**Kick-off: touchscreen dispensing peristaltic pump for the laboratory bench**

Quality-control and research laboratories fill vials with small doses of reagent all day. They need a one-channel bench pump in which the liquid touches only a throwaway tube, and which takes its dose from a touchscreen. We plan 2,000 a year.

**Pumping**
- It takes silicone pump tube with a 1.6 mm wall, in bores of 0.8 mm (4 mm outside) and 1.6 mm (4.8 mm outside).
- With the 0.8 mm bore it delivers 6 mL/min of water. The rotor turns at no more than 100 rpm, for the tube's sake.
- The smallest dose is 0.1 mL, and no single pulse may exceed 8% of that.
- It delivers against 1.5 bar.
- The squeeze on the tube can be adjusted by hand between 70 and 90% of two walls.

**Handling**
- The user changes the tube without tools. No step needs more than 40 N from the hand.
- The pumping head comes off from the front for cleaning, with one hex key and no loose screws.
- One person carries the pump, so it weighs 5 kg at most.

**Space**
- With the head shut, and without loose tubing, it fits within 350 mm deep, 200 mm wide and 220 mm high.

**Surroundings**
- It runs indoors at 0 to 40 °C. Water and ethanol get spilled on it, and it is wiped with both.
- Protection is IP31.

**Connections**
- 230 V mains arrives by a standard cord for an IEC 60320 C14 inlet. The pump draws 40 W at most.
- A 15-pin D-sub socket takes a footswitch, start and direction signals, 0 to 10 V and RS485.

Processes and suppliers are open.

# The design

**What the tube asks of everything else**

Two walls of tube are 3.2 mm thick. Closing them to 80% leaves a gap of 2.56 mm between roller and track. I estimate that the tube then pushes back with 32 N, and with 48 N at the tightest setting, so I rate the track for 60 N. I allow 0.33 N m at the rotor, which at 100 rpm is 0.33 × 10.5 = 3.5 W.

**Decisions**

1. **Eight rollers on a 17 mm radius.** The track holds its gap over 76°, and the rollers stand 45° apart, so at least one always seals. Four rollers, 90° apart, would leak. Six would seal, but their pulse is too large. The tube's centre lies at a radius of 22.56 mm, so a turn sweeps 0.503 mm² × 141.7 mm = 0.071 mL. I estimate that each roller's pinch takes away 0.003 mL. Six rollers then give pulses of 0.053 / 6 = 0.009 mL, over the limit of 0.008. Eight give about 0.006 mL. Ten rollers of 10 mm would stand only 0.5 mm apart; eight leave 3 mm for the tube to reopen.

2. **A stepper coupled directly to the rotor.** A geared DC motor would need a gearbox and an encoder to count doses. A 1.8° stepper needs neither, and one full step is about 0.0002 mL. The NEMA 23 motor holds 1.2 N m at 1.5 A. At 1.0 A that is about 0.8 N m, over twice the need. A 5 mm tang on the rotor shaft enters a 5.2 mm slot in a brass coupling, so the head pulls off without touching the motor.

3. **A hinged cartridge over the rotor.** A cartridge pushed straight on would meet the full 60 N, over the 40 N limit. Hinged on a rod 45 mm left of the axis and pressed straight down 85 mm from that rod, it needs 60 × 45 / 85 = 32 N. A sprung latch snaps under a second rod, 90 mm from the first, and carries 60 × 45 / 90 = 30 N. The tube holds both hooks against their rods, so the rods set the gap.

4. **A swinging track for the squeeze.** The bed pivots 35 mm left of the axis, and an M6 thumbscrew presses it 17.5 mm to the right. One turn of 1 mm moves the track 35 / 52.5 = 0.67 mm above the rotor, so 70 to 90% takes about one turn. A spring under the knob keeps the setting. A ledge stops the empty bed 0.9 mm short of the rollers.

5. **Glass-filled PPS for the head.** Its panels, cartridge, bed and latch hold the gap and get wiped with ethanol. At 14,000 MPa the latch's prongs stretch about 0.02 mm under 16 N; ABS would give some six times as much. Rods, rotor and rollers are stainless steel.

6. **Silicone stops bonded to the tube.** They sit 105 mm apart on the free tube, and the rotor stretches that length to about 110 mm. This keeps the rollers from dragging the tube along. On the 4.8 mm tube, stops with the thinner tube's 3.8 mm bore would swell from 8 to about 8.5 mm and jam in their seats, so its own have a 4.6 mm bore and the same outside.

7. **A steel chassis, stacked inside.** The motor mount, supply and rear fittings fasten to 1.5 mm galvanised steel, which also takes the earth stud. The 24 V, 36 W supply lies on the floor, and the driver board stands on a deck above it. Placed end to end, supply, board and mains inlet would make the pump about 368 mm deep, over the 350 allowed.

8. **Two ABS V0 mouldings as housing.** The black front has a control face sloping at 42°; the white shell slides on from the rear. The shell's lip covers a tongue on the front.

9. **Spills led outside.**
   - The trough in the shell's top falls 2 mm toward the rear. A gutter carries the liquid to 68 mm either side of the middle; the rear opening ends at 54.
   - Foam 3 mm thick is squeezed to 2 mm between the aluminium motor mount and the front. A groove in the mount's face drains its bore.
   - Air enters through 2.2 mm slots in the floor under the motor, and a fan blows it out at the rear.

10. **Captive head screws.** Four M4 screws stay in the back panel, and a key reaches them through the front panel. Two 4 mm pins enter the head 3 mm before its tang meets the coupling, so the tang arrives centred.

**How each family is made at 2,000 a year**

- Front, shell, head panels, cartridge, bed and latch: injection moulding, with draft and even walls. One slide forms the bed's whole track, so no parting line crosses it. Bearing seats are bored afterwards.
- Chassis and deck: turret punching and bending, which needs one thickness and no blanking die.
- Motor mount: milled from aluminium bar.
- Shaft, rollers, rods, coupling and thumbscrew: turned from bar. Rotor discs: laser-cut, then reamed.
- Overlay: polyester film, with keys formed hot. Gaskets and label: die-cut.
- Tube stops: moulded silicone, with a core pin for each bore. Latch and thumbscrew springs: wound from stainless wire. Circuit boards: etched and reflow-soldered.
- Bought: motor, supply, fan, 2.8 in touch display, inlet with switch and fuse, D-sub socket, bearings, roller bushes, tube, pins, inserts and screws.

**Order of assembly**

1. Rivet the chassis wings and press in the earth stud.
2. Join motor, coupling, mount and foam; fit them through the front wall.
3. Put board, display, gasket and overlay into the front; screw the front to the chassis.
4. Add supply, inlet, earth wires, deck with driver board, and fan, connecting the harnesses on the way.
5. Slide on the shell, screw it from the rear and add the feet.
6. Press the rotor together, close it between the head panels with four rods, and screw the head on.
7. Build the cartridge, load its tube, hook it on and snap it shut.

**Check against the brief**

| Target | Verdict |
|---|---|
| 350 × 200 × 220 mm | Met: about 312 × 181 × 195 |
| 5 kg | Met by estimate: 35 N to lift, 3.6 kg |
| 6 mL/min, 0.8 mm bore | Missed: an estimated 0.044 to 0.050 mL a turn gives 4.4 to 5.0 mL/min at 100 rpm |
| Pulse within 8% of 0.1 mL | About 6% by estimate with the 0.8 mm bore, to be tested; missed with the 1.6 mm bore, at some four times that |
| 1.5 bar | To be tested |
| Squeeze of 70 to 90% | Missed at the track's left end, which only ranges from 74 to 86%; met above the rotor |
| Both tubes | Met with the 4 mm tube; not yet with the 4.8 mm tube, whose own stops the model doesn't have. The cartridge's left slot is 5 mm wide below the bed, where the bed's narrower slot would nip the 4.8 mm tube by 0.2 mm |
| Only the tube wetted, and changed without tools | Met |
| 40 N at the hand | Estimated 23 N to press the cartridge home, 0.5 mm past its seat, and about 35 N at the tightest squeeze; 19 N at the latch under the rated load; to be tested |
| Head off with one key | Met; the left two screws are reached with the cartridge off |
| IP31, 0 to 40 °C, spills and wiping | To be tested, above all ethanol on the ABS; the air slots stay under 2.5 mm |
| 40 W | Estimated load of up to 26 W on the 24 V side; to be tested |
| C14 and D-sub 15 | Both fitted; the control signals are to be tested |
| Dose from a touchscreen | Touch display fitted; entering a dose is to be tested |

**Weak spots**

- Eight rollers buy a small pulse with lost flow. Users who need more can fit the 1.6 mm bore, which has four times the area. The 0.8 mm bore needs nine rollers on a circle some 7 mm larger in radius: 0.071 × 29.56 / 22.56 − 9 × 0.003 = 0.066 mL a turn, in pulses of 0.0073 mL. This enlarges the head and raises the torque; the loss at each roller must be measured first.
- The 1.6 mm bore would then pulse by about 0.03 mL. May its smallest dose be 0.4 mL?
- Because the bed swings, the left end of its track moves little more than half as far as the top. The gap is even only at the 80% setting. A bed guided straight would still reach only 72 to 88% at both ends. Is the full range above the rotor enough for the buyer?
- A push on the fully open cartridge prises its hook with about 14 times the hand's force. With only the bed's narrower slot it would bear an estimated 42 N. The 5 mm slot thins its two cheeks from 7.1 to 6.6 mm together, which leaves 42 × 6.6 / 7.1 = 39 N. A hand can push harder, so before release the hook needs thicker cheeks, or its stop must bear farther from the rod; then this needs a test.

To the buyer: the model that follows doesn't have the larger rotor with nine rollers, the stops for the 4.8 mm tube, or a hook that withstands a hard push on the open cartridge. These hold up its release, as do your two answers.

design.py (build123d, millimetres) builds the pieces and their assembly, and ends with product, the parts list, where each made piece names the folder of its shop programs. Its other words: bodies: what moves as one, the first standing still; joins: how the copies of a body hold; joints: a tree, each at 0 in the pose drawn; after: joints that move first; holds_by: the pair that keeps a setting, or hand, or load; stops: copies that meet at the end of a range; followers: pushed along until they touch; springs: their two ends; order: each copy with the way it comes from, and how far; show: about six seconds of the product at work; comes_out: pulls right out; tube: a soft hose that may be pinched shut; yearly: how many are made in a year; spec: the ratings, loads, sizes and flows of such a product; turn: leaves its place by turning; harnesses: wires and cables with their ends, holds and runs, cut to length. Part 1 of 2:

FILE: design.py
"""Touchscreen dispensing peristaltic pump with a one-channel, eight-roller cartridge head."""
from functools import cache
from math import cos, radians, sin, tan

from build123d import *


LOW, HIGH = (Align.CENTER, Align.CENTER, Align.MIN), (Align.CENTER, Align.CENTER, Align.MAX)
CUT, SIDES, DRAFT = Mode.SUBTRACT, (-1, 1), 1
UP, DOWN, FORE, AFT, RIGHT = (0, 0, 1), (0, 0, -1), (0, -1, 0), (0, 1, 0), (1, 0, 0)

# Housing. Lines of the side view as (y, z): at the middle, at the top corner, and at three x through the cove beside it
WALL, CORNER_X, BOTTOM_Z, FLAT_Y, REAR_Y = 3, 74, 7.6, 0.5, 248
SIDE_DRAFT, WIDEST_Y, LAP, SEAM_GAP, CREASE_R, RECESS_W = 0.8, 48, 3.5, 0.5, 3, 126
FRONT = {"crown": [(4.5, 0), (-1, 45), (-3, 80), (0, 115), (6.5, 137), (19, 161), (36, 181), (56, 191), (77, 194.5), (100, 196)],
         "edge": [(6, 0), (0, 45), (-2, 80), (1, 115), (7.5, 137), (20, 158), (36, 172), (56, 179.5), (77, 182), (100, 183.5)],
         73: [(5, 0), (-1, 45), (-3, 80), (0, 115), (6, 139), (18.5, 161), (35, 177), (56, 186), (77, 189), (100, 190.5)],
         79: [(8, 0), (3, 42), (1, 75), (5.5, 106), (12, 125), (24, 143), (39, 153), (55, 157.5), (71, 159), (100, 160.5)],
         92: [(14, 0), (9, 40), (7.5, 68), (13, 95), (19, 106), (29, 116), (41, 124), (53, 128.5), (66, 131), (100, 133)]}
BACK = {"crown": [(30, 196.5), (77, 194.5), (114, 191.5), (161, 185.5), (207, 176.5), (255, 164.5)],
        "edge": [(30, 184), (77, 182), (114, 179), (161, 173), (207, 164), (255, 152)],
        73: [(30, 191), (77, 189), (114, 186), (161, 180), (207, 171), (255, 159)],
        79: [(30, 160.5), (71, 159), (110, 156), (155, 149), (200, 138), (255, 121)],
        92: [(30, 132), (66, 131), (103, 128.5), (146, 121), (192, 110), (255, 92)]}
SIDE = [(85.5, BOTTOM_Z), (87.5, 14), (90.5, 72), (85, 150)]  # half width against height
SEAM = [(42, 0), (40, 44), (42.5, 73), (49, 98), (58, 121), (66, 140), (70, 162), (75, 182), (79, 200)]
TROUGH = [(125, 37, 151.5), (255, 47, 149.5)]
REAR_OPENING = (108, 107, 75.5)  # width, height, middle
GUTTER_X, GUTTER_Y, GUTTER_TOP, GUTTER_FLOOR, GUTTER_WALL = 68, 257, 143, (136, 133), 2.4  # leads what leaves the trough past the rear opening
LAP_WALL, LAP_PLAY = 1.2, 0.2  # the shell's lip over the front's tongue
FRONT_SCREWS = [(s * 58, z) for s in SIDES for z in (32, 102)]
REAR_SCREWS = [(s * 61, z) for s in SIDES for z in (32, 122)]
FEET = [(73, 19, 8), (70, 220, 10)]  # x, y and height, front and rear

# Control face: across, up the slope and outward, from the middle of the screen
SLOPE, SCREEN_UP = 42, 42.5
FACE = Plane((0, 6 + SCREEN_UP * cos(radians(SLOPE)), 134 + SCREEN_UP * sin(radians(SLOPE))), RIGHT, (0, -sin(radians(SLOPE)), cos(radians(SLOPE))))
FILM, SINK, EMBOSS, KEY_D, KEY_TRAVEL, KEY_H, KEY_GAP = 0.3, 0.3, 0.7, 13, 0.25, 9.5, 0.3
KEYS = [(s * 47.5, v) for s in SIDES for v in (12, -7)]
EYE, EYE_D, WINDOW = (-47.5, -22), 5, (59, 45)
GLASS, GLASS_X, DISPLAY_FOAM = (69.2, 50), 2.8, 1.5
PCB, PANEL_BOARD, HEADER_X, HEADER_H, DISPLAY_T = 1.6, (120, 62), 40.5, 2.5, 5.6
PANEL_LINK, PANEL_PLUG = "+3V3 GND CW START FAN EN DIR STEP RX TX DE AIN".split(), (11, -20)
PANEL_TOP = EMBOSS - SINK - KEY_GAP - KEY_H
PANEL_SCREWS, PILOT_HOLE = [(s * 55.5, v) for s in SIDES for v in (25, -17)], 2.3

# Chassis and deck
SHEET, BEND_R, CHASSIS_W, FLOOR_Z, MOTOR_Y, LIP_H = 1.5, 1.5, 136, 17, 22, 14
PLATE_Y, FRONT_TOP, REAR_TOP, LIP_Y, MOTOR_WINDOW = REAR_Y - WALL, 112, 132, (30, 237), 58
WING_GAP, WING_END, WING_Z, RIVET, RIVET_D = 0.5, 60, 21, (52, 26), 3  # wings of the front wall swing back outside the lips, and are riveted to them
WING_X = CHASSIS_W / 2 + BEND_R + SHEET + WING_GAP
DECK_W, DECK_FEET, DECK_TOP, DECK_Y = 104, 132, 60, (130, 240)
DECK_SCREWS = [(s * 60, y) for s in SIDES for y in (152, 228)]
BRIDGE, FLOOR_TIES, DECK_TIES, COLLAR_H = (22, 5, 3), [(28, 165), (22, 103), (-56, 103)], [(-22, 147), (23, 147)], 1.3
STUD, SUPPLY, SUPPLY_SIZE = (48, 116), (-20, 161.5), (58, 71, 33)
SUPPLY_SCREWS = [(SUPPLY[0], SUPPLY[1] + s * 27.5) for s in SIDES]
DRIVER_BOARD, DRIVER_Y, STANDOFF = (96, 76), 205, 8
DRIVER_Z = DECK_TOP - SHEET + STANDOFF
DRIVER_SCREWS = [(-42, -33), (42, -33), (-42, 14), (42, 14)]
DRIVER_PLUGS = {"power": (-31, -31), "motor": (-9.75, -32), "panel": (12, -32), "fan": (-42, 0)}  # pin 1 of each
INLET, INLET_CUT, PORT, PORT_LUG, LOCK_D = (24, 41), (47, 27.5), (24, 74.5), 16.65, 2.85  # IEC 60320 C14, and D-sub 15 with 4-40 screw locks
PORT_CUT = [(-12.3, -5, 2.5), (12.3, -5, 2.5), (14.1, 5, 2.5), (-14.1, 5, 2.5)]
PORT_LOCKS = [(PORT[0] + s * PORT_LUG, PORT[1]) for s in SIDES]
FAN, FAN_SIZE, FAN_PITCH = (-26, 102), (50, 15), 40
FAN_SCREWS = [(FAN[0] + i * FAN_PITCH / 2, FAN[1] + j * FAN_PITCH / 2) for i in SIDES for j in SIDES]
SLOT, SLOT_PITCH = (2.2, 12), (4.4, 14.5)
# Air comes in through the floor under the motor, where the case also drains, and the fan blows it out at the rear
INTAKE, VENTS = [[(x + (i - (n - 1) / 2) * SLOT_PITCH[0], y + (j - (m - 1) / 2) * SLOT_PITCH[1]) for i in range(n) for j in range(m)] for x, y, n, m in ((0, 64, 17, 2), (*FAN, 7, 3))]

# Rocker switch in the bought inlet: across, up and rearward, from its pivot
ROCKER, ROCKER_W, ROCKER_THROW, ROCKER_FLOOR = (15.5, 0, 1), 10.6, 16, 2.5  # the floor under the rocker ends its throw both ways
PIVOT = Plane((INLET[0] - ROCKER[0], PLATE_Y + ROCKER[2], INLET[1]), (-1, 0, 0), AFT)
POLES, TRUNNION, STEM, WELL = (-2.7, 2.7), (2, 12.6), (4, 12), (9, 16)
PLUNGER_D, PLUNGER_REACH, PLUNGER_LIFT, BLADE, BLADE_SLOPE = 2.4, 13, 1, (4, 0.5), 25  # the reach is to the centre of the round nose
CLICK_D, CLICK_WIRE, CLICK_SEAT, CLICK_L, CLICK_FREE = 2.3, 0.3, 0.5, 6.5, 8  # the spring behind each plunger

# Head: across, up and toward the user, from the axis in the plane of the tube
AXIS_Z, TUBE_Y = 64, -32
HEAD = Plane((0, TUBE_Y, AXIS_Z), RIGHT, FORE)
PANEL_WALL, GAP, FRONT_FACE, BACK_RIM, BACK_FACE, BACK_FLOOR = 2.5, 6.5, 22.5, -8.5, -26, -23
FRONT_PANEL = [(44, (43, 39), 56, (48.5, -40)), (42.5, (40, 37.5), 52, (45.5, -38.5)), (39.5, (35.5, 34.5), 46.5, (41.5, -34.5))]  # top, shoulder, belly, heel
BACK_PANEL = (48, (43, 39), 55.5, (48.5, -39))
HEAD_SCREWS = [(s * 32, v) for s in SIDES for v in (29, -13.5)]
SCREW_SEAT, INSERT_L, CAPTIVE = -13, 6, (20, 6, 2.8)  # DIN 7964 M4: length, thread and waist
DOWELS, DOWEL_HOLE = [(s * 22, 0) for s in SIDES], 4.07  # they enter the head before its tang meets the coupling
ROD_D, ROD_BORE, ROD_HALF, ROD_X, ROD_V = 6, 3.2, 9.5, 45, -10
RODS = [(-ROD_X, ROD_V), (ROD_X, ROD_V), (-24, -24), (24, -24)]
SHAFT_D, BEARING_D, BEARING_W, SHOULDER, SHAFT_END = 15, 24, 5, 13.5, 19  # bearing 6802
JOURNAL = SHAFT_D + 0.005  # middle of k5
BEARING_SEAT = (BEARING_D + 0.01, SHOULDER - 0.5, SHOULDER + BEARING_W + 0.2)  # bore (H7, the outer ring slides), mouth and floor
SEAT_D, COLLAR_D, TANG, TANG_Z, LEAD_IN = 17, 19.5, 5, (-30, -20), 1
DISC_D, DISC_T, DISC_IN, PRESS = 46, 3, 7, 0.03
ROLLERS, ORBIT_R, ROLLER_D, ROLLER_L, ROLLER_BORE, AXLE_D = 8, 17, 10, 12, 5.5, 4
BUSH_D, BUSH_BORE = ROLLER_BORE + 0.07, AXLE_D + 0.14  # as bought: pressed in, the bore closes by 0.075 and runs 0.06 clear
COUPLING_D, COUPLING_Z, COUPLING_SLOT, SET_SCREW_Z = 20, (-50, -21), (5.2, 10), -42
MOTOR_Z = TUBE_Y - MOTOR_Y
MOTOR_PITCH, PILOT_D, MOTOR_SHAFT, MOTOR_FLAT = 47.14, 38.1, 6.35, 2.7  # NEMA 23
MOTOR_SCREWS = [(i * MOTOR_PITCH / 2, j * MOTOR_PITCH / 2) for i in SIDES for j in SIDES]
MOUNT, MOUNT_V, MOUNT_BORE, TAP_DEPTH, WEEP = (90, 76), 2, 24, 11, (16, 1.5)
NOSE, NOSE_R, SHOULDER_Y, MOUNT_FOAM, SEAL_Y = (80, 66), 6, 7.5, 3, 5.5  # the mount's nose passes the front, whose collar presses the foam on its shoulder
MOUNT_SCREWS = [(s * 35, v) for s in SIDES for v in (14, -23)]

# Tube (size 13), cartridge and bed
TUBE_D, TUBE_BORE, TUBE_V, WRAP, DROOP_R, TAILS = 4, 0.8, 3, 38, 88, (28, 50)
BED_R = ORBIT_R + ROLLER_D / 2 + 0.8 * (TUBE_D - TUBE_BORE)  # the rollers close the tube to 0.8 of two walls
CART_X, CART_TOP, CART_HALF, RIM, FORK = 52, 55, 6, 2.5, 4.2
STOP_D, STOP_L, STOP_X = 8, 9.5, 49  # the stops are bonded 105 apart, and the rotor stretches that length to 110
TUBE_SLOT, STOP_SLOT, TUBE_LIFT, CART_LIFT = 5, STOP_D - 0.8, 35, 130
BED_PIN, LATCH_PIN, PIN_D = (-35, 12), (ROD_X, 42.5), 2
BED_HALF, BED_T, BED_KERB, BED_NOSE, BED_DROP, BED_RISE = 5.8, 3, 0.5, (25, 32), 2.6, 3.5  # the nose lands on a ledge 0.9 before the track meets the rollers
THUMB_X, PAD_V, THUMB_L, KNOB_D, KNOB_L, KNOB_SLOT = 17.5, 35, 27.5, 8, 11, (1, 1.5)
DRAG_D, DRAG_WIRE, DRAG_L, DRAG_FREE = 7.8, 0.8, 10, 17.5  # the spring under the knob, which keeps the setting
DRAG_V = PAD_V + THUMB_L - DRAG_L
LEG_X, LEG_END, TAB, TAB_T, SWING = 39.8, -23, (61.5, 22.5), 3, 60
LATCH_OPEN, BARB, HOOK_FLARE, HOOK_X = 6, 1.6, 7, -47.3  # the barb reaches past the rod's centre
BARB_PRELOAD = 0.04  # the latch is drawn unloaded: the squeezed tube pulls its barb against the rod, and stretches it so far
HOOK_BACK, HOOK_END = -30, -22  # the hook is as deep as its leg, as a push against the swing stop prises it open
SPRING_X, SPRING_V, SPRING_D, SPRING_WIRE, SPRING_L, SPRING_FREE = 38.5, 42.5, 4, 0.6, 10, 13.5


def place(point, way):
    """The place of a copy whose z points that way."""
    return Location(Plane(point, z_dir=way))


def taper(d, start, end, at=(0, 0), draft=DRAFT):
    """A pin or boss along z, d across at start, that grows by the draft toward end."""
    line = Plane((*at, start), z_dir=(0, 0, end - start))
    return Solid.make_cone(d / 2, d / 2 + abs(end - start) * tan(radians(draft)), abs(end - start), line)


def rod(d, start, end, at=(0, 0)):
    return Solid.make_cylinder(d / 2, abs(end - start), Plane((*at, min(start, end))))


def turned(points):
    """A round piece from its outline of (diameter, z)."""
    with BuildPart() as piece:
        with BuildSketch(Plane.XZ):
            Polygon(*[(d / 2, z) for d, z in points], align=None)
        revolve(axis=Axis.Z)
    return piece.part


def round_corners(sketch, corners):
    """Rounds the corners (x, y, radius) of the sketch that is being drawn."""
    for x, y, radius in corners:
        fillet(sketch.vertices().sort_by_distance((x, y, 0))[0], radius)


def outline(points):
    """A face through points (x, y), or (x, y, corner radius)."""
    with BuildSketch() as sketch:
        Polygon(*[p[:2] for p in points], align=None)
        round_corners(sketch, [p for p in points if len(p) == 3])
    face = sketch.face()
    return face if face.normal_at().Z > 0 else -face


def arched(top, shoulder, belly, heel, radii):
    """A symmetric face with a flat bottom, bowed sides (straight without a belly) and an arched top."""
    with BuildSketch() as sketch:
        with BuildLine():
            ThreePointArc((-shoulder[0], shoulder[1]), (0, top), shoulder)
            Line((-heel[0], heel[1]), heel)
            for s in SIDES:
                (ThreePointArc if belly else Line)(*[(s * p[0], p[1]) for p in (shoulder, belly, heel) if p])
        make_face()
        round_corners(sketch, [(s * x, y, r) for s in SIDES for (x, y), r in zip((shoulder, heel), radii)])
    face = sketch.face()
    return face if face.normal_at().Z > 0 else -face


# ---------------------------------------------------------------- housing

def side_view(x, points, inset, corners):
    """A wire across x: a smooth line through the points, moved inward, and closed over the corners."""
    line = Edge.make_spline([Vector(p) for p in points])
    moved = [Vector(p) + line.tangent_at(Vector(p)).cross(Vector(0, 0, inset)) for p in points]
    rest = Wire.make_polygon([moved[-1], *corners(moved[0], moved[-1]), moved[0]], close=False)
    return Plane.YZ.offset(x) * Wire([Edge.make_spline(moved), *rest.edges()])


def barrel(y, inset):
    """The section of the bulged sides and the bottom."""
    (x0, z0), *arc = [(x - inset, z) for x, z in SIDE]
    foot, (low, mid, top) = (x0 + inset / 3, z0 + inset), [(x, z + inset / 3) for x, z in arc]
    with BuildLine() as line:
        Polyline((-low[0], low[1]), (-foot[0], foot[1]), foot, low)
        for s in SIDES:
            ThreePointArc(*[(s * x, z) for x, z in (low, mid, top)])
        Polyline(top, (top[0], 205), (-top[0], 205), (-top[0], top[1]))
    return Plane.XZ.offset(-y) * line.wire()


@cache
def hull(front, inset=0):
    """The smooth body of the front or of the shell, less a wall of inset; both run on past the seam."""
    rows, lean, ends = (FRONT, -1, (-10, 95)) if front else (BACK, 1, (35, REAR_Y - inset))
    rim = [tuple(a + (b - a) * (95 / CORNER_X) ** 2 for a, b in zip(p, q)) for p, q in zip(rows["crown"], rows["edge"])]
    under = lambda a, b: [(b.X, -9), (a.X, -9)]
    over = lambda a, b: [(b.X, 230), (-30, 230), (-30, a.Y)]
    cove = Solid.make_loft([side_view(x - 0.76 * inset, rows[x], 0.72 * inset, over) for x in (73, 79, 92)])
    with BuildPart() as body:
        add(Solid.make_loft([side_view(x, row, inset, under) for x, row in ((-95, rim), (0, rows["crown"]), (95, rim))]))
        add(Solid.make_loft([barrel(y, inset + lean * (y - WIDEST_Y) * tan(radians(SIDE_DRAFT))) for y in ends]), mode=Mode.INTERSECT)
        add([cove, cove.mirror(Plane.YZ)], mode=CUT)
    return body.part


def before_seam(shift):
    """All that lies in front of the seam, moved back by shift."""
    with BuildPart() as room:
        with BuildSketch(Plane.YZ):
            with BuildLine():
                seam = Spline([(y + shift, z) for y, z in SEAM])
                Polyline(seam @ 1, ((seam @ 1).X, 260), (-60, 260), (-60, -60), ((seam @ 0).X, -60), seam @ 0)
            make_face()
        extrude(amount=150, both=True)
    return room.part


def trough(inset):
    """The hollow in the top of the shell."""
    with BuildPart() as room:
        for y, half, floor in TROUGH:
            with BuildSketch(Plane.XZ.offset(inset - y)):
                add(outline([(-half - inset, floor - inset, 4 + inset), (half + inset, floor - inset, 4 + inset), (half + 12 + inset, 203), (-half - 12 - inset, 203)]))
        loft()
        fillet([e for e in room.edges() if e.center().Y < TROUGH[0][0] + 0.1 and e.center().Z < 200], 3 + inset)
    return room.part


def hollows(inset):
    """The sunk control face, and the flat behind the head."""
    waist, end = 60.5 + inset / 2, 67.5 + inset / 2
    with BuildPart() as room:
        with BuildSketch(FACE.offset(-inset)):
            with BuildLine():
                for s in SIDES:
                    ThreePointArc((s * end, -50), (s * waist, -4), (s * end, 38))
                Line((-end, -50), (end, -50))
                Polyline((-end, 38), (-end, 60), (end, 60), (end, 38))
            make_face()
        extrude(amount=18 + inset, taper=-32)
        with BuildSketch(Plane.XZ.offset(-FLAT_Y - inset)), Locations((0, 75)):
            Rectangle(RECESS_W + inset, 120)
        extrude(amount=6 + inset, taper=-25)
    return room.part


def overlay_face(play=0):
    return arched(40 + play, (56.5 + play, 30.5 + play), None, (56.5 + play, -39 - play), (5, 5))


def nose_face(play=0):
    with BuildSketch() as sketch, Locations((0, MOUNT_V)):
        RectangleRounded(NOSE[0] + 2 * play, NOSE[1] + 2 * play, NOSE_R + play)
    return sketch.face()


def front_moulding():
    with BuildPart() as front:
        add(hull(True))
        fillet([e for e in front.edges() if e.length > 170 and abs(e.center().X) > 50], CREASE_R)
        add(hollows(0), mode=CUT)
        add(before_seam(0), mode=Mode.INTERSECT)
        add((hull(False, LAP_WALL + LAP_PLAY) & before_seam(LAP)) - before_seam(-1))  # tongue under the shell
        add(hull(True, WALL) - hollows(WALL), mode=CUT)
        for x, z in FRONT_SCREWS:  # bosses for the chassis
            add(Plane.XZ * taper(8.5, -MOTOR_Y, -2.5, (x, z), 0.6))
            add(Plane.XZ * taper(3.1, -WALL - 1, -MOTOR_Y, (x, z), 0.6), mode=CUT)
        window = Plane.XZ * Pos(0, AXIS_Z)  # collar and window for the motor mount
        extrude(window * Pos(0, 0, -SEAL_Y) * nose_face(3), amount=WALL, taper=-DRAFT)
        extrude(window * Pos(0, 0, 1) * nose_face(0.5), amount=-SEAL_Y - 2, taper=-DRAFT, mode=CUT)
        extrude(FACE.offset(-SINK) * overlay_face(0.2), amount=1, taper=-50, mode=CUT)
        for at, (wide, long), r in [((GLASS_X, -1.6), (GLASS[0] + 1.6, GLASS[1] + 5), 0.5), *[(at, (9, 11), 2.5) for at in KEYS]]:  # openings along the mould's pull
            with BuildSketch(Plane(FACE.from_local_coords((*at, -SINK)), RIGHT, FORE).offset(long / 2)):
                RectangleRounded(wide, long * sin(radians(SLOPE)), r)
            extrude(amount=-long - 6, taper=-0.6, mode=CUT)
        for x, v in PANEL_SCREWS:  # lugs for the control board, sloped to the pull
            for z, wide, run in ((PANEL_TOP, 5.8, 0), (-2, 6.2, 8.8)):
                with BuildSketch(FACE.offset(z)), Locations((x, v - run / 2)):
                    Rectangle(wide, 5.8 + run)
            loft()
    return front.part


def make_front():
    with BuildPart() as front:
        add(front_moulding())
        add([FACE * rod(PILOT_HOLE, PANEL_TOP, -2, at) for at in PANEL_SCREWS], mode=CUT)
        add(FACE * rod(EYE_D, -WALL - 1, 0, EYE), mode=CUT)
    return front.part


def gutter_room():
    """The channel of the gutter, which falls to both ends."""
    (middle, end), x, lip = GUTTER_FLOOR, GUTTER_X + 1, GUTTER_Y - GUTTER_WALL
    with BuildPart() as room:
        extrude(Plane.XZ.offset(-REAR_Y) * outline([(-x, end), (0, middle), (x, end), (x, 250), (-x, 250)]), amount=REAR_Y - GUTTER_Y)
        extrude(Plane.YZ * outline([(REAR_Y - 1, end), (lip, end), (lip + 2, 250), (REAR_Y - 1, 250)]), amount=x, both=True, mode=Mode.INTERSECT)
    return room.part


def intake_slots():
    with BuildPart() as slots:
        with BuildSketch(Plane.XY.offset(BOTTOM_Z + WALL + 1.5)), Locations(*INTAKE):
            SlotOverall(SLOT[1], SLOT[0], rotation=90)
        extrude(amount=-8, taper=-DRAFT)
    return slots.part


def make_shell():
    with BuildPart() as shell:
        add(hull(False) - trough(0))
        ridges = [e for e in shell.edges() if e.length > 110 and 40 < e.center().Y < 200 and (e.center().Z > 165 or abs(e.center().X) > 80)]
        fillet(ridges, CREASE_R)
        fillet([e for e in shell.edges() if e.center().Y > REAR_Y - 0.1], 2)
        add(before_seam(SEAM_GAP), mode=CUT)
        add(hull(False, WALL) - trough(WALL), mode=CUT)
        add(hull(False, LAP_WALL) & before_seam(LAP + 0.5), mode=CUT)  # rebate for the tongue
        with BuildSketch(Plane.XZ.offset(-REAR_Y)):
            with Locations((0, REAR_OPENING[2])):
                RectangleRounded(*REAR_OPENING[:2], 4)
            with Locations(*REAR_SCREWS):
                Circle(1.9)
        extrude(amount=WALL + 1, mode=CUT)
        middle, end = [z - GUTTER_WALL for z in GUTTER_FLOOR]
        eave = outline([(-GUTTER_X, end), (0, middle), (GUTTER_X, end), (GUTTER_X, GUTTER_TOP, 2), (-GUTTER_X, GUTTER_TOP, 2)])
        extrude(Plane.XZ.offset(0.5 - REAR_Y) * eave, amount=REAR_Y - GUTTER_Y - 0.5, taper=DRAFT)
        add([gutter_room(), intake_slots()], mode=CUT)
    return shell.part


def domes(z):
    """The four embossed keys and the infrared eye, on a face at z. The film is unbroken over the eye, and left clear of print."""
    return [Solid.make_cone(d / 2 + high, d / 2, high, Plane((*at, z))) for at, d, high in [*[(at, KEY_D, EMBOSS) for at in KEYS], (EYE, EYE_D, FILM)]]


def make_overlay():
    with BuildPart() as overlay:
        with BuildSketch():
            add(overlay_face())
            RectangleRounded(*WINDOW, 1.5, mode=CUT)
        extrude(amount=FILM)
        add(domes(FILM))
        add(domes(0), mode=CUT)
    return overlay.part


def make_display_gasket():
    """Closed-cell foam, adhesive on both faces, between the film and the glass."""
    with BuildPart() as gasket:
        with BuildSketch():
            with Locations((GLASS_X, 0)):
                RectangleRounded(GLASS[0] + 1.4, GLASS[1] + 1.4, 1.5)
            RectangleRounded(*WINDOW, 1.5, mode=CUT)
        extrude(amount=DISPLAY_FOAM)
    return gasket.part


def make_mount_gasket():
    """Closed-cell foam, stuck on the motor mount's shoulder."""
    with BuildPart() as gasket:
        extrude(nose_face((MOUNT[0] - NOSE[0]) / 2) - nose_face(), amount=MOUNT_FOAM)
    return gasket.part


def board(size, holes, d):
    with BuildPart() as pcb:
        with BuildSketch():
            RectangleRounded(*size, 2)
            with Locations(*holes):
                Circle(d / 2, mode=CUT)
        extrude(amount=PCB)
    return pcb.part


def make_control_board():
    return board(PANEL_BOARD, PANEL_SCREWS, 3.2)


def make_driver_board():
    socket = [(x, DRIVER_BOARD[1] / 2 - 9.12) for x, _ in PORT_LOCKS]  # the lugs of the D-sub 15
    return board(DRIVER_BOARD, DRIVER_SCREWS + socket, 3.2)


# ---------------------------------------------------------------- chassis

def bent(points):
    """The section of a sheet along its middle line."""
    with BuildSketch() as section:
        with BuildLine():
            FilletPolyline(*points, radius=BEND_R + SHEET / 2)
        trace(line_width=SHEET)
    return section.sketch


def add_bridges(ties, z):
    """Bridges for cable ties, lanced up from a sheet whose underside lies at z."""
    length, width, high = BRIDGE
    for x, y in ties:
        for lift, mode in ((SHEET, Mode.ADD), (0, CUT)):
            ramp = outline([(-length / 2, 0), (length / 2, 0), (length / 2 - high, high), (high - length / 2, high)])
            extrude(Plane((x, y, z + lift), AFT, RIGHT) * ramp, amount=width / 2, both=True, mode=mode)


def make_chassis():
    half, mid = SHEET / 2, FLOOR_Z + SHEET / 2
    lip = CHASSIS_W / 2 + BEND_R + half
    front, rear, floor = Plane.XZ.offset(-MOTOR_Y - SHEET), Plane.XZ.offset(-PLATE_Y), Plane.XY.offset(FLOOR_Z)
    with BuildPart() as chassis:
        extrude(Plane.YZ * bent([(MOTOR_Y + half, FRONT_TOP), (MOTOR_Y + half, mid), (PLATE_Y - half, mid), (PLATE_Y - half, REAR_TOP)]), amount=CHASSIS_W / 2, both=True)
        extrude(Plane.XZ.offset(-LIP_Y[0]) * bent([(-lip, FLOOR_Z + LIP_H), (-lip, mid), (lip, mid), (lip, FLOOR_Z + LIP_H)]), amount=LIP_Y[1] - LIP_Y[0], dir=AFT)
        wings = bent([(-WING_X - half, WING_END), (-WING_X - half, MOTOR_Y + half), (WING_X + half, MOTOR_Y + half), (WING_X + half, WING_END)])
        extrude(Plane.XY.offset(WING_Z) * wings, amount=FRONT_TOP - WING_Z, dir=UP)
        add(Plane.YZ * rod(RIVET_D + 0.1, -CHASSIS_W, CHASSIS_W, RIVET), mode=CUT)
        with BuildSketch(front):
            with Locations((0, AXIS_Z)):
                Rectangle(MOTOR_WINDOW, MOTOR_WINDOW)
            with Locations(*FRONT_SCREWS, *[(x, AXIS_Z + v) for x, v in MOUNT_SCREWS]):
                Circle(2.5)
        with BuildSketch(rear):
            with Locations(INLET):
                Rectangle(*INLET_CUT)
            add(Pos(*PORT) * outline(PORT_CUT))
            with Locations(*PORT_LOCKS):
                Circle(1.6)
            with Locations(*FAN_SCREWS):
                Circle(2.75)
            with Locations(*VENTS):
                SlotOverall(SLOT[1], SLOT[0], rotation=90)
        with BuildSketch(floor):
            with Locations(STUD, *SUPPLY_SCREWS):
                Circle(2)
            with Locations(*INTAKE):
                SlotOverall(SLOT[1], SLOT[0], rotation=90)
        extrude(amount=SHEET, mode=CUT)
        for plane, holes in ((rear, REAR_SCREWS), (Plane(floor.origin + (0, 0, SHEET), RIGHT, DOWN), [(x, -y) for x, y in DECK_SCREWS])):
            add([plane * rod(3 + SHEET, 0, SHEET + COLLAR_H, at) for at in holes])  # collars, tapped M3
            add([plane * rod(3, 0, SHEET + COLLAR_H, at) for at in holes], mode=CUT)
        add_bridges(FLOOR_TIES, FLOOR_Z)
    return chassis.part


def make_deck():
    leg, foot, top = (DECK_W - SHEET) / 2, FLOOR_Z + 1.5 * SHEET, DECK_TOP - SHEET / 2
    with BuildPart() as deck:
        section = bent([(-DECK_FEET / 2, foot), (-leg, foot), (-leg, top), (leg, top), (leg, foot), (DECK_FEET / 2, foot)])
        extrude(Plane.XZ.offset(-DECK_Y[0]) * section, amount=DECK_Y[1] - DECK_Y[0], dir=AFT)
        add([rod(4, FLOOR_Z, DECK_TOP, at) for at in DECK_SCREWS], mode=CUT)
        add([rod(4.2, FLOOR_Z, DECK_TOP, (x, DRIVER_Y + y)) for x, y in DRIVER_SCREWS], mode=CUT)
        add_bridges(DECK_TIES, DECK_TOP - SHEET)
    return deck.part


def make_motor_mount():
    with BuildPart() as mount:
        with BuildSketch(Plane.XY.offset(MOTOR_Z)), Locations((0, MOUNT_V)):
            Rectangle(*MOUNT)
        extrude(amount=MOTOR_Y - SHOULDER_Y)
        extrude(Pos(0, 0, MOTOR_Z) * nose_face(), amount=BACK_FACE - MOTOR_Z)
        with Locations((0, -MOUNT[1] / 4, BACK_FACE)):  # the bore drains down this groove
            Box(WEEP[0], MOUNT[1] / 2, WEEP[1], align=HIGH, mode=CUT)
        add([rod(MOUNT_BORE, MOTOR_Z, BACK_FACE), rod(PILOT_D + 0.05, MOTOR_Z, MOTOR_Z + 2)], mode=CUT)
        for z, way, holes in ((BACK_FACE, -1, HEAD_SCREWS), (MOTOR_Z, 1, MOTOR_SCREWS + MOUNT_SCREWS)):  # tapped M4
            add([rod(4, z, z + way * TAP_DEPTH, at) for at in holes], mode=CUT)
            add([rod(3.3, z, z + way * (TAP_DEPTH + 3), at) for at in holes], mode=CUT)
        add([rod(3.98, BACK_FACE, BACK_FACE - 10, at) for at in DOWELS], mode=CUT)
    return mount.part


def make_coupling():
    (z0, z1), d = COUPLING_Z, COUPLING_D
    with BuildPart() as coupling:
        add(turned([(MOTOR_SHAFT + 0.02, z0), (d - 1, z0), (d, z0 + 0.5), (d, z1 - 0.5), (d - 1, z1), (MOTOR_SHAFT + 0.02, z1)]))
        with Locations((0, 0, z1)):
            Box(d + 2, *COUPLING_SLOT, align=HIGH, mode=CUT)
        mouth = COUPLING_SLOT[0] / 2 + LEAD_IN
        extrude(Plane.YZ * outline([(-mouth, z1), (0, z1 - mouth), (mouth, z1)]), amount=d, both=True, mode=CUT)
        add(Plane.YZ * rod(4, 0, d, (0, SET_SCREW_Z)), mode=CUT)  # tapped M4
    return coupling.part


# ---------------------------------------------------------------- head

def panel_face(z, top, shoulder, belly, heel, inset=0):
    """The outline of a panel of the head at z, less a rim of inset."""
    corners = [(x - inset, v - inset if v > 0 else v + inset) for x, v in (shoulder, heel)]
    return Pos(0, 0, z) * arched(top - inset, corners[0], (belly - inset, -7), corners[1], (8.5 - inset, 6.5 - inset))


@cache
def panel_body(inset):
    """The bevelled body of the front panel, less a wall of inset."""
    levels = [(GAP - bool(inset), 1), (14.5, 1.1), (FRONT_FACE - inset, 0.55)]
    return Solid.make_loft([panel_face(z, *row, share * inset).outer_wire() for (z, share), row in zip(levels, FRONT_PANEL)])


def label_face(play=0):
    return arched(32 + play, (27 + play, 28.5 + play), None, (27 + play, 16.5 - play), (2, 3))


def make_front_panel():
    field, (bore, mouth, seat) = FRONT_FACE - 0.5, BEARING_SEAT
    with BuildPart() as room:  # the hollow behind the face, less bosses and ribs
        add(panel_body(PANEL_WALL))
        add(taper(BEARING_D + 5, mouth, FRONT_FACE), mode=CUT)
        for x, v in RODS:
            add(taper(10, GAP - 1, FRONT_FACE, (x, v)), mode=CUT)
            with BuildSketch(Plane.XY.offset(GAP + 1)), Locations((x * 1.2, v) if v == ROD_V else (x, v - 10)):
                Rectangle(*((12, 2) if v == ROD_V else (2, 14)))
            extrude(amount=14, taper=-0.6, mode=CUT)
    with BuildPart() as panel:
        add(panel_body(0) - room.part)
        extrude(panel_face(field, *FRONT_PANEL[2], 4.2), amount=1, taper=-20, mode=CUT)
        with BuildSketch(Plane.XY.offset(field)):  # raised field round the shaft
            add(outline([(-37.5, -20.5, 2), (37.5, -20.5, 2), (39, -4, 60), (36, 15.5, 3), (28, 15.5, 4), (23.5, 12.5, 4), (-23.5, 12.5, 4), (-28, 15.5, 4), (-36, 15.5, 3), (-39, -4, 60)]))
        extrude(amount=0.4)
        extrude(Pos(0, 0, field - SINK) * label_face(0.2), amount=1, mode=CUT)
        add([taper(17, seat, FRONT_FACE), rod(20, seat, seat + 0.6), rod(bore, GAP, seat)], mode=CUT)
        add([taper(4.2, FRONT_FACE, GAP, at) for at in HEAD_SCREWS], mode=CUT)  # a key reaches the mounting screws through these
        for at in RODS:
            add([taper(ROD_D + 0.05, ROD_HALF, GAP, at), rod(4, GAP, ROD_HALF + INSERT_L, at), taper(3.4, 19, ROD_HALF, at)], mode=CUT)
    return panel.part


def swing_stop():
    """The post on the back panel that the open cartridge's jaw leans on."""
    jaw = lambda along: tuple(Vector(-along, ROD_D / 2 + 0.25).rotate(Axis.Z, SWING))[:2]
    return Pos(*RODS[0], -3) * outline([jaw(4), jaw(12), (-6.5, -10.5), (-2.8, -5), (-2.8, -3)])


def make_back_panel():
    bore, mouth, seat = BEARING_SEAT
    with BuildPart() as panel:
        for z, inset, mode in ((BACK_FACE, 0, Mode.ADD), (BACK_FLOOR, PANEL_WALL, CUT)):
            loft([panel_face(BACK_RIM, *BACK_PANEL, inset), panel_face(z, *BACK_PANEL, inset + 0.3)], mode=mode)
        add(taper(BEARING_D + 5, -mouth, BACK_FLOOR))  # inside
        extrude(swing_stop(), amount=BACK_FLOOR + 3, taper=-0.6)
        for x, v in RODS[1:]:
            with BuildSketch(Plane.XY.offset(BACK_RIM - 1)), Locations((x * 1.14, v) if v == ROD_V else (x, v - 9)):
                Rectangle(*((5, 2) if v == ROD_V else (2, 9)))
            extrude(amount=BACK_FLOOR - BACK_RIM + 1, taper=-0.6)
        for at in RODS:
            add(taper(10.5, -GAP, BACK_FLOOR, at))
            add([rod(ROD_D + 0.1, -GAP, -ROD_HALF, at), rod(3.4, -GAP, BACK_FACE, at), taper(6.2, -ROD_HALF - 3, BACK_FACE, at)], mode=CUT)
        for at in HEAD_SCREWS:  # each screw is run through an insert, and stays captive with its thread in the room behind
            add(taper(9.5, SCREW_SEAT, BACK_FLOOR, at))
            add([rod(5, SCREW_SEAT, SCREW_SEAT - INSERT_L, at), taper(4.6, SCREW_SEAT - INSERT_L, BACK_FACE, at)], mode=CUT)
        add([rod(bore, -GAP, -seat), taper(21.5, -seat, BACK_FACE)], mode=CUT)
        add([rod(DOWEL_HOLE, BACK_FACE, BACK_FLOOR, at) for at in DOWELS], mode=CUT)  # reamed with the bearing's seat, which keeps the tang true to the coupling
    return panel.part


def make_label():
    with BuildPart() as label:
        extrude(label_face(), amount=FILM)
    return label.part


def sleeve(bore, d, length):
    """A tube about its middle, chamfered outside."""
    half = length / 2
    return turned([(bore, -half), (d - 0.6, -half), (d, 0.3 - half), (d, half - 0.3), (d - 0.6, half), (bore, half)])


def make_rod():
    return sleeve(ROD_BORE, ROD_D, 2 * ROD_HALF)


def shaft_outline(end, stock=0):
    """Half of the rotor shaft, from its collar to the end that lies so far out; stock is left on the seats for grinding."""
    seat, journal = SEAT_D + PRESS + stock, JOURNAL + stock
    return [(COLLAR_D, DISC_IN), (seat, DISC_IN), (seat, DISC_IN + DISC_T), (SEAT_D - 0.4, DISC_IN + DISC_T + 0.75), (SEAT_D - 0.4, SHOULDER), (journal, SHOULDER), (journal, end - 0.5 - stock / 2), (SHAFT_D - 1, end), (0, end)]


def make_rotor_shaft():
    with BuildPart() as shaft:
        add(turned([(d, -z) for d, z in shaft_outline(-TANG_Z[0])[::-1]] + shaft_outline(SHAFT_END)))
        (tip, root), half = TANG_Z, TANG / 2
        for s in SIDES:
            flat = [(half, root), (half, tip + LEAD_IN), (half - LEAD_IN, tip), (SHAFT_D, tip), (SHAFT_D, root)]
            extrude(Plane.YZ * outline([(s * y, z) for y, z in flat]), amount=SHAFT_D, both=True, mode=CUT)
    return shaft.part


ORBIT = [(ORBIT_R * sin(radians(k * 360 / ROLLERS)), ORBIT_R * cos(radians(k * 360 / ROLLERS))) for k in range(ROLLERS)]


def make_rotor_disc():
    with BuildPart() as disc:
        with BuildSketch():
            Circle(DISC_D / 2)
            Circle(SEAT_D / 2, mode=CUT)
            with Locations(*ORBIT):
                Circle(AXLE_D / 2 - 0.01, mode=CUT)
        extrude(amount=DISC_T)
    return disc.part


def make_roller():
    return sleeve(ROLLER_BORE, ROLLER_D, ROLLER_L)


def fork(x0, x1, top, width=FORK):
    """The slot between the cheeks of the cartridge or latch, open downward."""
    with BuildPart() as slot:
        with BuildSketch(Plane.XZ.offset(-top)), Locations(((x0 + x1) / 2, 0)):
            Rectangle(x1 - x0, width)
        extrude(amount=top + 40, taper=-0.6)
    return slot.part


def cartridge_slots():
    """What is open in the cartridge from below and from above."""
    x, up, seat = CART_X + 2, Plane((0, CART_TOP, 0), RIGHT, AFT), DRAG_V - CART_TOP
    with BuildPart() as below:
        add([fork(-x, -40, TUBE_V + TUBE_SLOT / 2, TUBE_SLOT), fork(-41.5, -29, 22.5), fork(-42, -29, 8, TUBE_SLOT)])  # for the tube, the bed, and the tube below the bed
        add([fork(35.8, CART_X - RIM, SPRING_V + SPRING_L), fork(46, x, TAB[1] + 0.5, TUBE_SLOT - 0.4)])  # for the latch, its tab and the tube
        add([fork(*sorted((s * (STOP_X + 0.05), s * x)), TUBE_V + STOP_D / 2, STOP_SLOT) for s in SIDES])  # for the stops
        add(fork(47, x, ROD_V + 2, STOP_D))
    with BuildPart() as above:
        add([up * taper(DRAG_D + 0.4, seat, 30, (THUMB_X, 0)), up * rod(7, seat - 10, seat, (THUMB_X, 0)), up * taper(6.4, -19, seat - 10, (THUMB_X, 0)), up * taper(7.5, -1, 30)])
        with Locations(up.offset(-RIM - 0.1)), Locations((47, 0)):
            Box(1.2, 4, 30, align=LOW)
    return below.part, above.part


def cartridge_pockets():
    x, top = CART_X, CART_TOP
    pocket = [(RIM - x, top - RIM, 3), (RIM - x, 9.5, 1), (-44, 9.5, 1), (-44, 25, 3), (-32.5, 25, 1), (-32.5, 38, 4), (0, 45, 92), (33.3, 39.4, 1), (33.3, top - RIM, 1)]
    with BuildPart() as pockets:
        for points, deep in ((pocket, 9), ([(44.5, 10, 1), (48, 10, 1), (48, 36, 0.5), (44.5, 36, 0.5)], 1.2)):
            extrude(Pos(0, 0, CART_HALF) * outline(points), amount=-deep, taper=DRAFT)
        post = outline([(THUMB_X - 5.6, -4), (THUMB_X + 5.6, -4), (THUMB_X + 5.3, 5.3, 5), (THUMB_X - 5.3, 5.3, 5)])  # holds the thumbscrew's insert
        extrude(Plane.XZ.offset(-top) * post, amount=25, mode=CUT)
    return pockets.part


def make_cartridge():
    """The left hook turns on its rod, and the notch in the right leg locates the cartridge on the other."""
    seat, x, top = ROD_D / 2 + 0.1, CART_X, CART_TOP
    lip = lambda at: ROD_V - seat + 0.05 + (at + ROD_X) * tan(radians(HOOK_FLARE))
    back, ledge = seat + 0.2 - ROD_X, BED_PIN[1] + (Vector(BED_NOSE) - Vector(BED_PIN)).rotate(Axis.Z, -BED_DROP).Y
    hook = [(-x, ROD_V + seat), (back, ROD_V + seat, seat - 0.3), (back, lip(back), seat - 0.3), (HOOK_X, lip(HOOK_X)), (HOOK_X, HOOK_END, 2), (HOOK_BACK, HOOK_END, 10)]
    arch = [(HOOK_BACK, 36, 2), (0, 42.5, 90), (26.5, 38, 0.8)]
    keeper = [(26.5, ledge, 0.4), (23.6, ledge), (23.6, ledge - 3, 1), (29.5, ledge - 3, 2), (29.5, 36.5, 2), (LEG_X, 36.5, 2)]  # under the bed's nose
    left, right, roof = ROD_X - seat + 0.05, ROD_X + seat, ROD_V + seat + 0.4
    leg = [(LEG_X, -11.8, 0.8), (left - 0.6, -11.8), (left, -10.4), (left, roof, 2.5), (right, roof, 2.5), (right, -16), (right + 1, LEG_END, 1), (x, LEG_END, 1.5)]
    with BuildPart() as frame:
        extrude(Pos(0, 0, CART_HALF) * outline([(-x, top, 5), *hook, *arch, *keeper, *leg, (x, top, 5)]), amount=-2 * CART_HALF, taper=DRAFT)
        add([cartridge_pockets(), *cartridge_slots()], mode=CUT)
        add([rod(PIN_D - 0.02, -CART_HALF, CART_HALF, at) for at in (BED_PIN, LATCH_PIN)], mode=CUT)
    return frame.part


def latch_slot():
    """The tube passes between the latch's prongs, under a rounded bridge."""
    roof = TUBE_V + TUBE_SLOT / 2
    with BuildPart() as slot:
        add(fork(32, CART_X, roof + 3, TUBE_SLOT))
        extrude(outline([(31, roof + 4), (37.5, roof, 8), (CART_X + 2, roof), (CART_X + 2, roof + 4)]), amount=CART_HALF, both=True, mode=CUT)
    return slot.part


def make_latch():
    """Its barb hooks under the rod from inside, so that a finger on the tab both unloads the barb and swings it clear."""
    (x, v), barb, under, turn = LATCH_PIN, ROD_V - ROD_D / 2 + BARB_PRELOAD, TAB[1] - TAB_T, radians(LATCH_OPEN)
    root = x + (CART_X - x + (v - under) * sin(turn)) / cos(turn)  # meets the leg when open
    prongs = [(34.3, 10.5, 1), (34.3, -16, 5), (36.5, -24.5, 1), (39.3, -24.5, 1), (ROD_X + BARB, barb - 1), (ROD_X + BARB, barb), (LEG_X, barb, 0.8), (LEG_X, 10.5)]
    web = [(35, 8), (LEG_X, 8), (47, 12), (TAB[0] - 1.5, under + 0.5), (TAB[0] - 1.5, TAB[1]), (49, TAB[1], 0.5), (49, v + 3.8, 3.5), (41.3, v + 3.8, 3.5),
           (41.3, SPRING_V), (36.6, SPRING_V), (36.6, 39), (38.5, 30, 10), (35, 11)]
    with BuildPart() as latch:
        for points in (prongs, [(root, under), (TAB[0], under, 1), (*TAB, 1), (root, TAB[1])]):
            extrude(outline(points), amount=CART_HALF, both=True, taper=DRAFT)
        extrude(outline(web), amount=FORK / 2 - 0.1, both=True)
        with Locations((ROD_X, barb - 0.25)):  # the seat has no draft, so that both prongs bear across their width
            Box(2 * BARB - 0.3, 0.5, 2 * CART_HALF)
        add(Plane.XZ * rod(2.4, 1 - SPRING_V, -SPRING_V - 2, (SPRING_X, 0)))  # spigot for the spring
        add([latch_slot(), rod(PIN_D + 0.15, -CART_HALF, CART_HALF, LATCH_PIN)], mode=CUT)
    return latch.part


def polar(radius, angle):
    """A point at that angle to the right of straight up."""
    return Vector(radius * sin(radians(angle)), radius * cos(radians(angle)))


def track_line(out=0):
    """The arc over the rollers and its flared ends, moved outward by out."""
    with BuildLine() as track:
        arc = ThreePointArc(polar(BED_R + out, -WRAP), (0, BED_R + out), polar(BED_R + out, WRAP))
        JernArc(arc @ 0, -(arc % 0), 16 - out, -24)
        JernArc(arc @ 1, arc % 1, 16 - out, 24)
    return track.wire()


def make_bed():
    """The flat track that the rollers press the tube against, between two kerbs that guide it."""
    half, lean, track = BED_HALF, 0.06, track_line()
    side = [(0, half - 1.6), (-BED_KERB, half - 1.1), (-BED_KERB, half), (BED_T - lean, half)]
    with BuildPart() as bed:
        start = track.location_at(0)
        outward = start.z_axis.direction.cross(Vector(UP))
        with BuildSketch(Plane(start.position, outward if outward.Y > 0 else -outward, start.z_axis.direction)):
            Polygon(*[(r, -z) for r, z in side], (BED_T, 0), *side[::-1], align=None)
        sweep(path=track)
        with BuildSketch():
            add(outline([(-38.7, 8.5, 3.4), (-31, 8.5, 3), (-21, 17.5), (21, 17.5), (THUMB_X + 4.5, PAD_V - 1), (-8, PAD_V - 1, 25), (-26, 25, 10), (-31, 17, 3), (-38.7, 15.7, 3.4)]))
            Circle(BED_R + 1, mode=CUT)
            with Locations(BED_PIN):
                Circle(PIN_D / 2 + 0.08, mode=CUT)
        extrude(amount=FORK / 2 - 0.15, both=True)
        pad = [(THUMB_X - 5, BED_NOSE[1], 0.5), BED_NOSE, (BED_NOSE[0], PAD_V, 0.5), (THUMB_X - 5, PAD_V, 0.5)]  # under the thumbscrew; its end is the nose
        extrude(outline(pad), amount=4.5, both=True)
    return bed.part

def thumb_outline():
    """M6 from the narrow tip to the relief under the knurled head."""
    top = THUMB_L + KNOB_L
    return [(0, 0), (3, 0), (6, 1.5), (6, THUMB_L - 2), (4.6, THUMB_L - 2), (4.6, THUMB_L),  # thread relief
            (KNOB_D - 0.4, THUMB_L), (KNOB_D, THUMB_L + 0.2), (KNOB_D, top - 0.8), (KNOB_D - 1.6, top), (0, top)]


def make_thumbscrew():
    with BuildPart() as screw:
        add(turned(thumb_outline()))
        with Locations((0, 0, THUMB_L + KNOB_L)):
            Box(2 * KNOB_D, *KNOB_SLOT, align=HIGH, mode=CUT)
    return screw.part


def make_latch_spring():
    return ring(SPRING_D - 2 * SPRING_WIRE, SPRING_D, SPRING_L)


def make_thumbscrew_spring():
    return ring(DRAG_D - 2 * DRAG_WIRE, DRAG_D, DRAG_L)


def make_tube_stop():
    with BuildPart() as stop:
        add(ring(TUBE_D - 0.2, STOP_D, STOP_L))  # stretched over the tube, and bonded with silicone adhesive
        fillet(stop.edges().filter_by(GeomType.CIRCLE).group_by(Edge.length.fget)[-1], 0.5)
    return stop.part


def tube_path():
    r, out = BED_R - TUBE_D / 2, STOP_X + STOP_L
    with BuildLine() as path:
        ThreePointArc(polar(r, -WRAP), (0, r), polar(r, WRAP))
        for s, tail in zip(SIDES, TAILS):
            leave = polar(r, s * WRAP)
            FilletPolyline(leave, (leave.X + s * (leave.Y - TUBE_V) / tan(radians(WRAP)), TUBE_V), (s * out, TUBE_V), radius=12)
            JernArc((s * out, TUBE_V), (s, 0), DROOP_R, -s * tail)
    return path.wire()


# ---------------------------------------------------------------- bought parts

def make_tube():
    path = tube_path()
    with BuildPart() as tube:
        with BuildSketch(Plane(path @ 0, z_dir=path % 0)):
            Circle(TUBE_D / 2)
            Circle(TUBE_BORE / 2, mode=CUT)
        sweep(path=path)
    return tube.part


def ring(bore, d, length):
    return turned([(bore, 0), (d, 0), (d, length), (bore, length)])


def dowel(d, length):
    return turned([(0, 0), (0.8 * d, 0), (d, d / 10), (d, length - d / 10), (0.8 * d, length), (0, length)])


def screw(d, length, head, high, crown):
    """A screw whose head narrows to crown at its top."""
    return turned([(0, -length), (0.78 * d, -length), (d, 0.12 * d - length), (d, 0), (head, 0), (head, high * (0.9 if crown > 0.8 * head else 0.4)), (crown, high), (0, high)])


def make_head_screw():
    length, threaded, waist = CAPTIVE
    return turned([(0, -length), (3.1, -length), (4, 0.5 - length), (4, threaded - length), (waist, threaded - length + 0.6), (waist, 0), (7, 0), (7, 3.6), (6.3, 4), (0, 4)])


def rivet(d, grip):
    head = [(d, 0), (1.75 * d, 0), (1.25 * d, 0.42 * d), (0, 0.6 * d)]
    return turned([(across, -grip - z) for across, z in head[::-1]] + head)


def make_nut():
    with BuildPart() as nut:
        with BuildSketch():
            RegularPolygon(3.5, 6, major_radius=False)
            Circle(2, mode=CUT)
        extrude(amount=3.2)
    return nut.part


def make_motor():
    with BuildPart() as motor:
        with BuildSketch():
            RectangleRounded(56.4, 56.4, 4)
        extrude(amount=-56)
        Cylinder(PILOT_D / 2, 1.6, align=LOW)
        with Locations(*[(1.1 * x, 1.1 * y, -5) for x, y in MOTOR_SCREWS]):
            Box(13, 13, 51, align=HIGH, mode=CUT)
        add([rod(MOTOR_SHAFT + 0.1, -10, 2), *[rod(5, -5, 0, at) for at in MOTOR_SCREWS]], mode=CUT)
    return motor.part


def make_motor_shaft():
    with BuildPart() as shaft:
        add(rod(MOTOR_SHAFT, -9.9, 21))
        with Locations((MOTOR_FLAT + 1, 0, 6)):
            Box(2, 8, 15, align=LOW, mode=CUT)
    return shaft.part


def make_supply():
    with BuildPart() as supply:
        Box(*SUPPLY_SIZE, align=LOW)
        with Locations((0, -SUPPLY_SIZE[1] / 2 - 7, 3)):  # five screw terminals
            Box(44, 14, 14, align=LOW)
        add([rod(3, 0, 3, (0, y - SUPPLY[1])) for _, y in SUPPLY_SCREWS], mode=CUT)
    return supply.part


def make_fan():
    size, deep = FAN_SIZE
    with BuildPart() as fan:
        with BuildSketch():
            RectangleRounded(size, size, 4)
            Circle(size / 2 - 1.5, mode=CUT)
            with GridLocations(FAN_PITCH, FAN_PITCH, 2, 2):
                Circle(2.15, mode=CUT)
        extrude(amount=-deep)
        Cylinder(11, deep - 1, align=HIGH)
        for angle in (0, 90):
            Box(size - 1, 2, 2, rotation=(0, 0, angle), align=HIGH)
        with Locations((0, 0, -8)), PolarLocations(16.5, 7):
            Box(12, 11, 0.8, rotation=(40, 0, 0))
    return fan.part


def make_inlet():
    """IEC 60320 C14 with a fuse drawer and a rocker switch, held by two catches."""
    w, h = INLET_CUT
    with BuildPart() as inlet:
        Box(w + 3, h + 3, 2.5, align=LOW)
        Box(w - 0.2, h - 0.2, 20, align=HIGH)
        with Locations((0, 0, -SHEET - 0.05)):
            Box(16, h + 1, 2, align=HIGH)
        extrude(Pos(-13, 0, 2.5) * outline([(-8, -12), (3, -12), (8, -7), (8, 7), (3, 12), (-8, 12)]), amount=-17, mode=CUT)
        with Locations((-15, -7, -15), (-15, 7, -15), (-11, 0, -15)):
            Box(4, 2, 15, align=LOW)
        with Locations((2, 0, 2.5)):
            Box(9, 22, 0.6, align=LOW)
        with Locations(ROCKER):
            with Locations((0, 0, -ROCKER_FLOOR)):
                Box(ROCKER_W + 0.4, 19, 4, align=LOW, mode=CUT)
            Box(ROCKER_W + 0.4, *WELL, align=HIGH, mode=CUT)
            Cylinder(TRUNNION[0] / 2 + 0.05, TRUNNION[1] + 0.4, rotation=(0, 90, 0), mode=CUT)
        with Locations((0, 0, -20)), GridLocations(12, 0, 3, 1):
            Box(4.8, 0.8, 8, align=HIGH)
    return inlet.part


def make_socket():
    """D-sub 15, female, angled, with two tapped holes in its flange."""
    with BuildPart() as socket:
        Box(39.2, 2 * (PORT[1] - DRIVER_Z - PCB), 12.5, align=HIGH)
        extrude(outline([(-11.3, -3.95, 2.4), (11.3, -3.95, 2.4), (12.7, 3.95, 2.4), (-12.7, 3.95, 2.4)]), amount=6.2)
        add([rod(LOCK_D, -6, 0, (s * PORT_LUG, 0)) for s in SIDES], mode=CUT)
        add([rod(1.1, 1, 6.2, (2.77 * (k - (count - 1) / 2), y)) for count, y in ((8, 1.42), (7, -1.42)) for k in range(count)], mode=CUT)
    return socket.part


def make_screw_lock():
    with BuildPart() as lock:
        with BuildSketch():
            RegularPolygon(2.7, 6, rotation=30)
        extrude(amount=4.8)
        add(rod(LOCK_D, -6.3, 0))
        add(rod(LOCK_D, 1, 4.8), mode=CUT)
    return lock.part


def in_stem(x, depth):
    """A place in the rocker's stem, so far from its pivot. Switched off, the stem leans by half the throw."""
    return Rot(ROCKER_THROW / 2, 0, 0) * Pos(x, 0, -depth)


def make_rocker():
    """Its stem has a bore for each pole's spring and plunger."""
    heel = ROCKER_FLOOR * tan(radians(ROCKER_THROW / 2))
    toe = (8 - heel) * tan(radians(ROCKER_THROW)) - ROCKER_FLOOR
    with BuildPart() as rocker:
        extrude(Plane.YZ * outline([(-8, -ROCKER_FLOOR), (heel, -ROCKER_FLOOR), (8, toe), (7, 4.5), (0, 2), (-8, 2)]), amount=ROCKER_W / 2, both=True)
        Cylinder(TRUNNION[0] / 2, TRUNNION[1], rotation=(0, 90, 0))
        with Locations(in_stem(0, 0)):
            Box(ROCKER_W, *STEM, align=HIGH)
        with Locations(*[in_stem(x, CLICK_SEAT) for x in POLES]):
            Cylinder(PLUNGER_D / 2 + 0.05, STEM[1], align=HIGH, mode=CUT)
    return rocker.part


def make_rocker_plunger():
    with BuildPart() as plunger:
        with Locations((0, 0, -PLUNGER_D / 2)):
            Cylinder(PLUNGER_D / 2, PLUNGER_REACH + PLUNGER_D / 2 - CLICK_SEAT - CLICK_L, align=LOW)
        fillet(plunger.edges().sort_by(Axis.Z)[0], PLUNGER_D / 2)
    return plunger.part


def make_contact_blade():
    """The plunger climbs one flank and snaps down the other."""
    (wide, thick), slope, nose, half = BLADE, radians(BLADE_SLOPE), in_stem(0, PLUNGER_REACH).position, WELL[0] / 2 - 1
    ridge = nose.Z + nose.Y * tan(slope) - (PLUNGER_D + thick) / 2 / cos(slope)
    eave = ridge - half * tan(slope)
    with BuildPart() as blade:
        with BuildSketch(Plane.YZ):
            with BuildLine():
                FilletPolyline((-half, -WELL[1]), (-half, eave), (0, ridge), (half, eave), (half, -WELL[1]), radius=1.5 * thick)
            trace(line_width=thick)
        extrude(amount=wide / 2, both=True)
    return blade.part


def make_display():
    """The glass on its own board, which stands on a pin header and two spacers."""
    with BuildPart() as display:
        with Locations((0, 0, HEADER_H)):
            Box(86, GLASS[1], PCB, align=LOW)
        with Locations((GLASS_X, 0, HEADER_H)):
            Box(*GLASS, DISPLAY_T, align=LOW)
        with Locations((HEADER_X, 0)):
            Box(2.5, 35.6, HEADER_H, align=LOW)
        add([rod(4, 0, HEADER_H, (-HEADER_X, s * 22)) for s in SIDES])
    return display.part
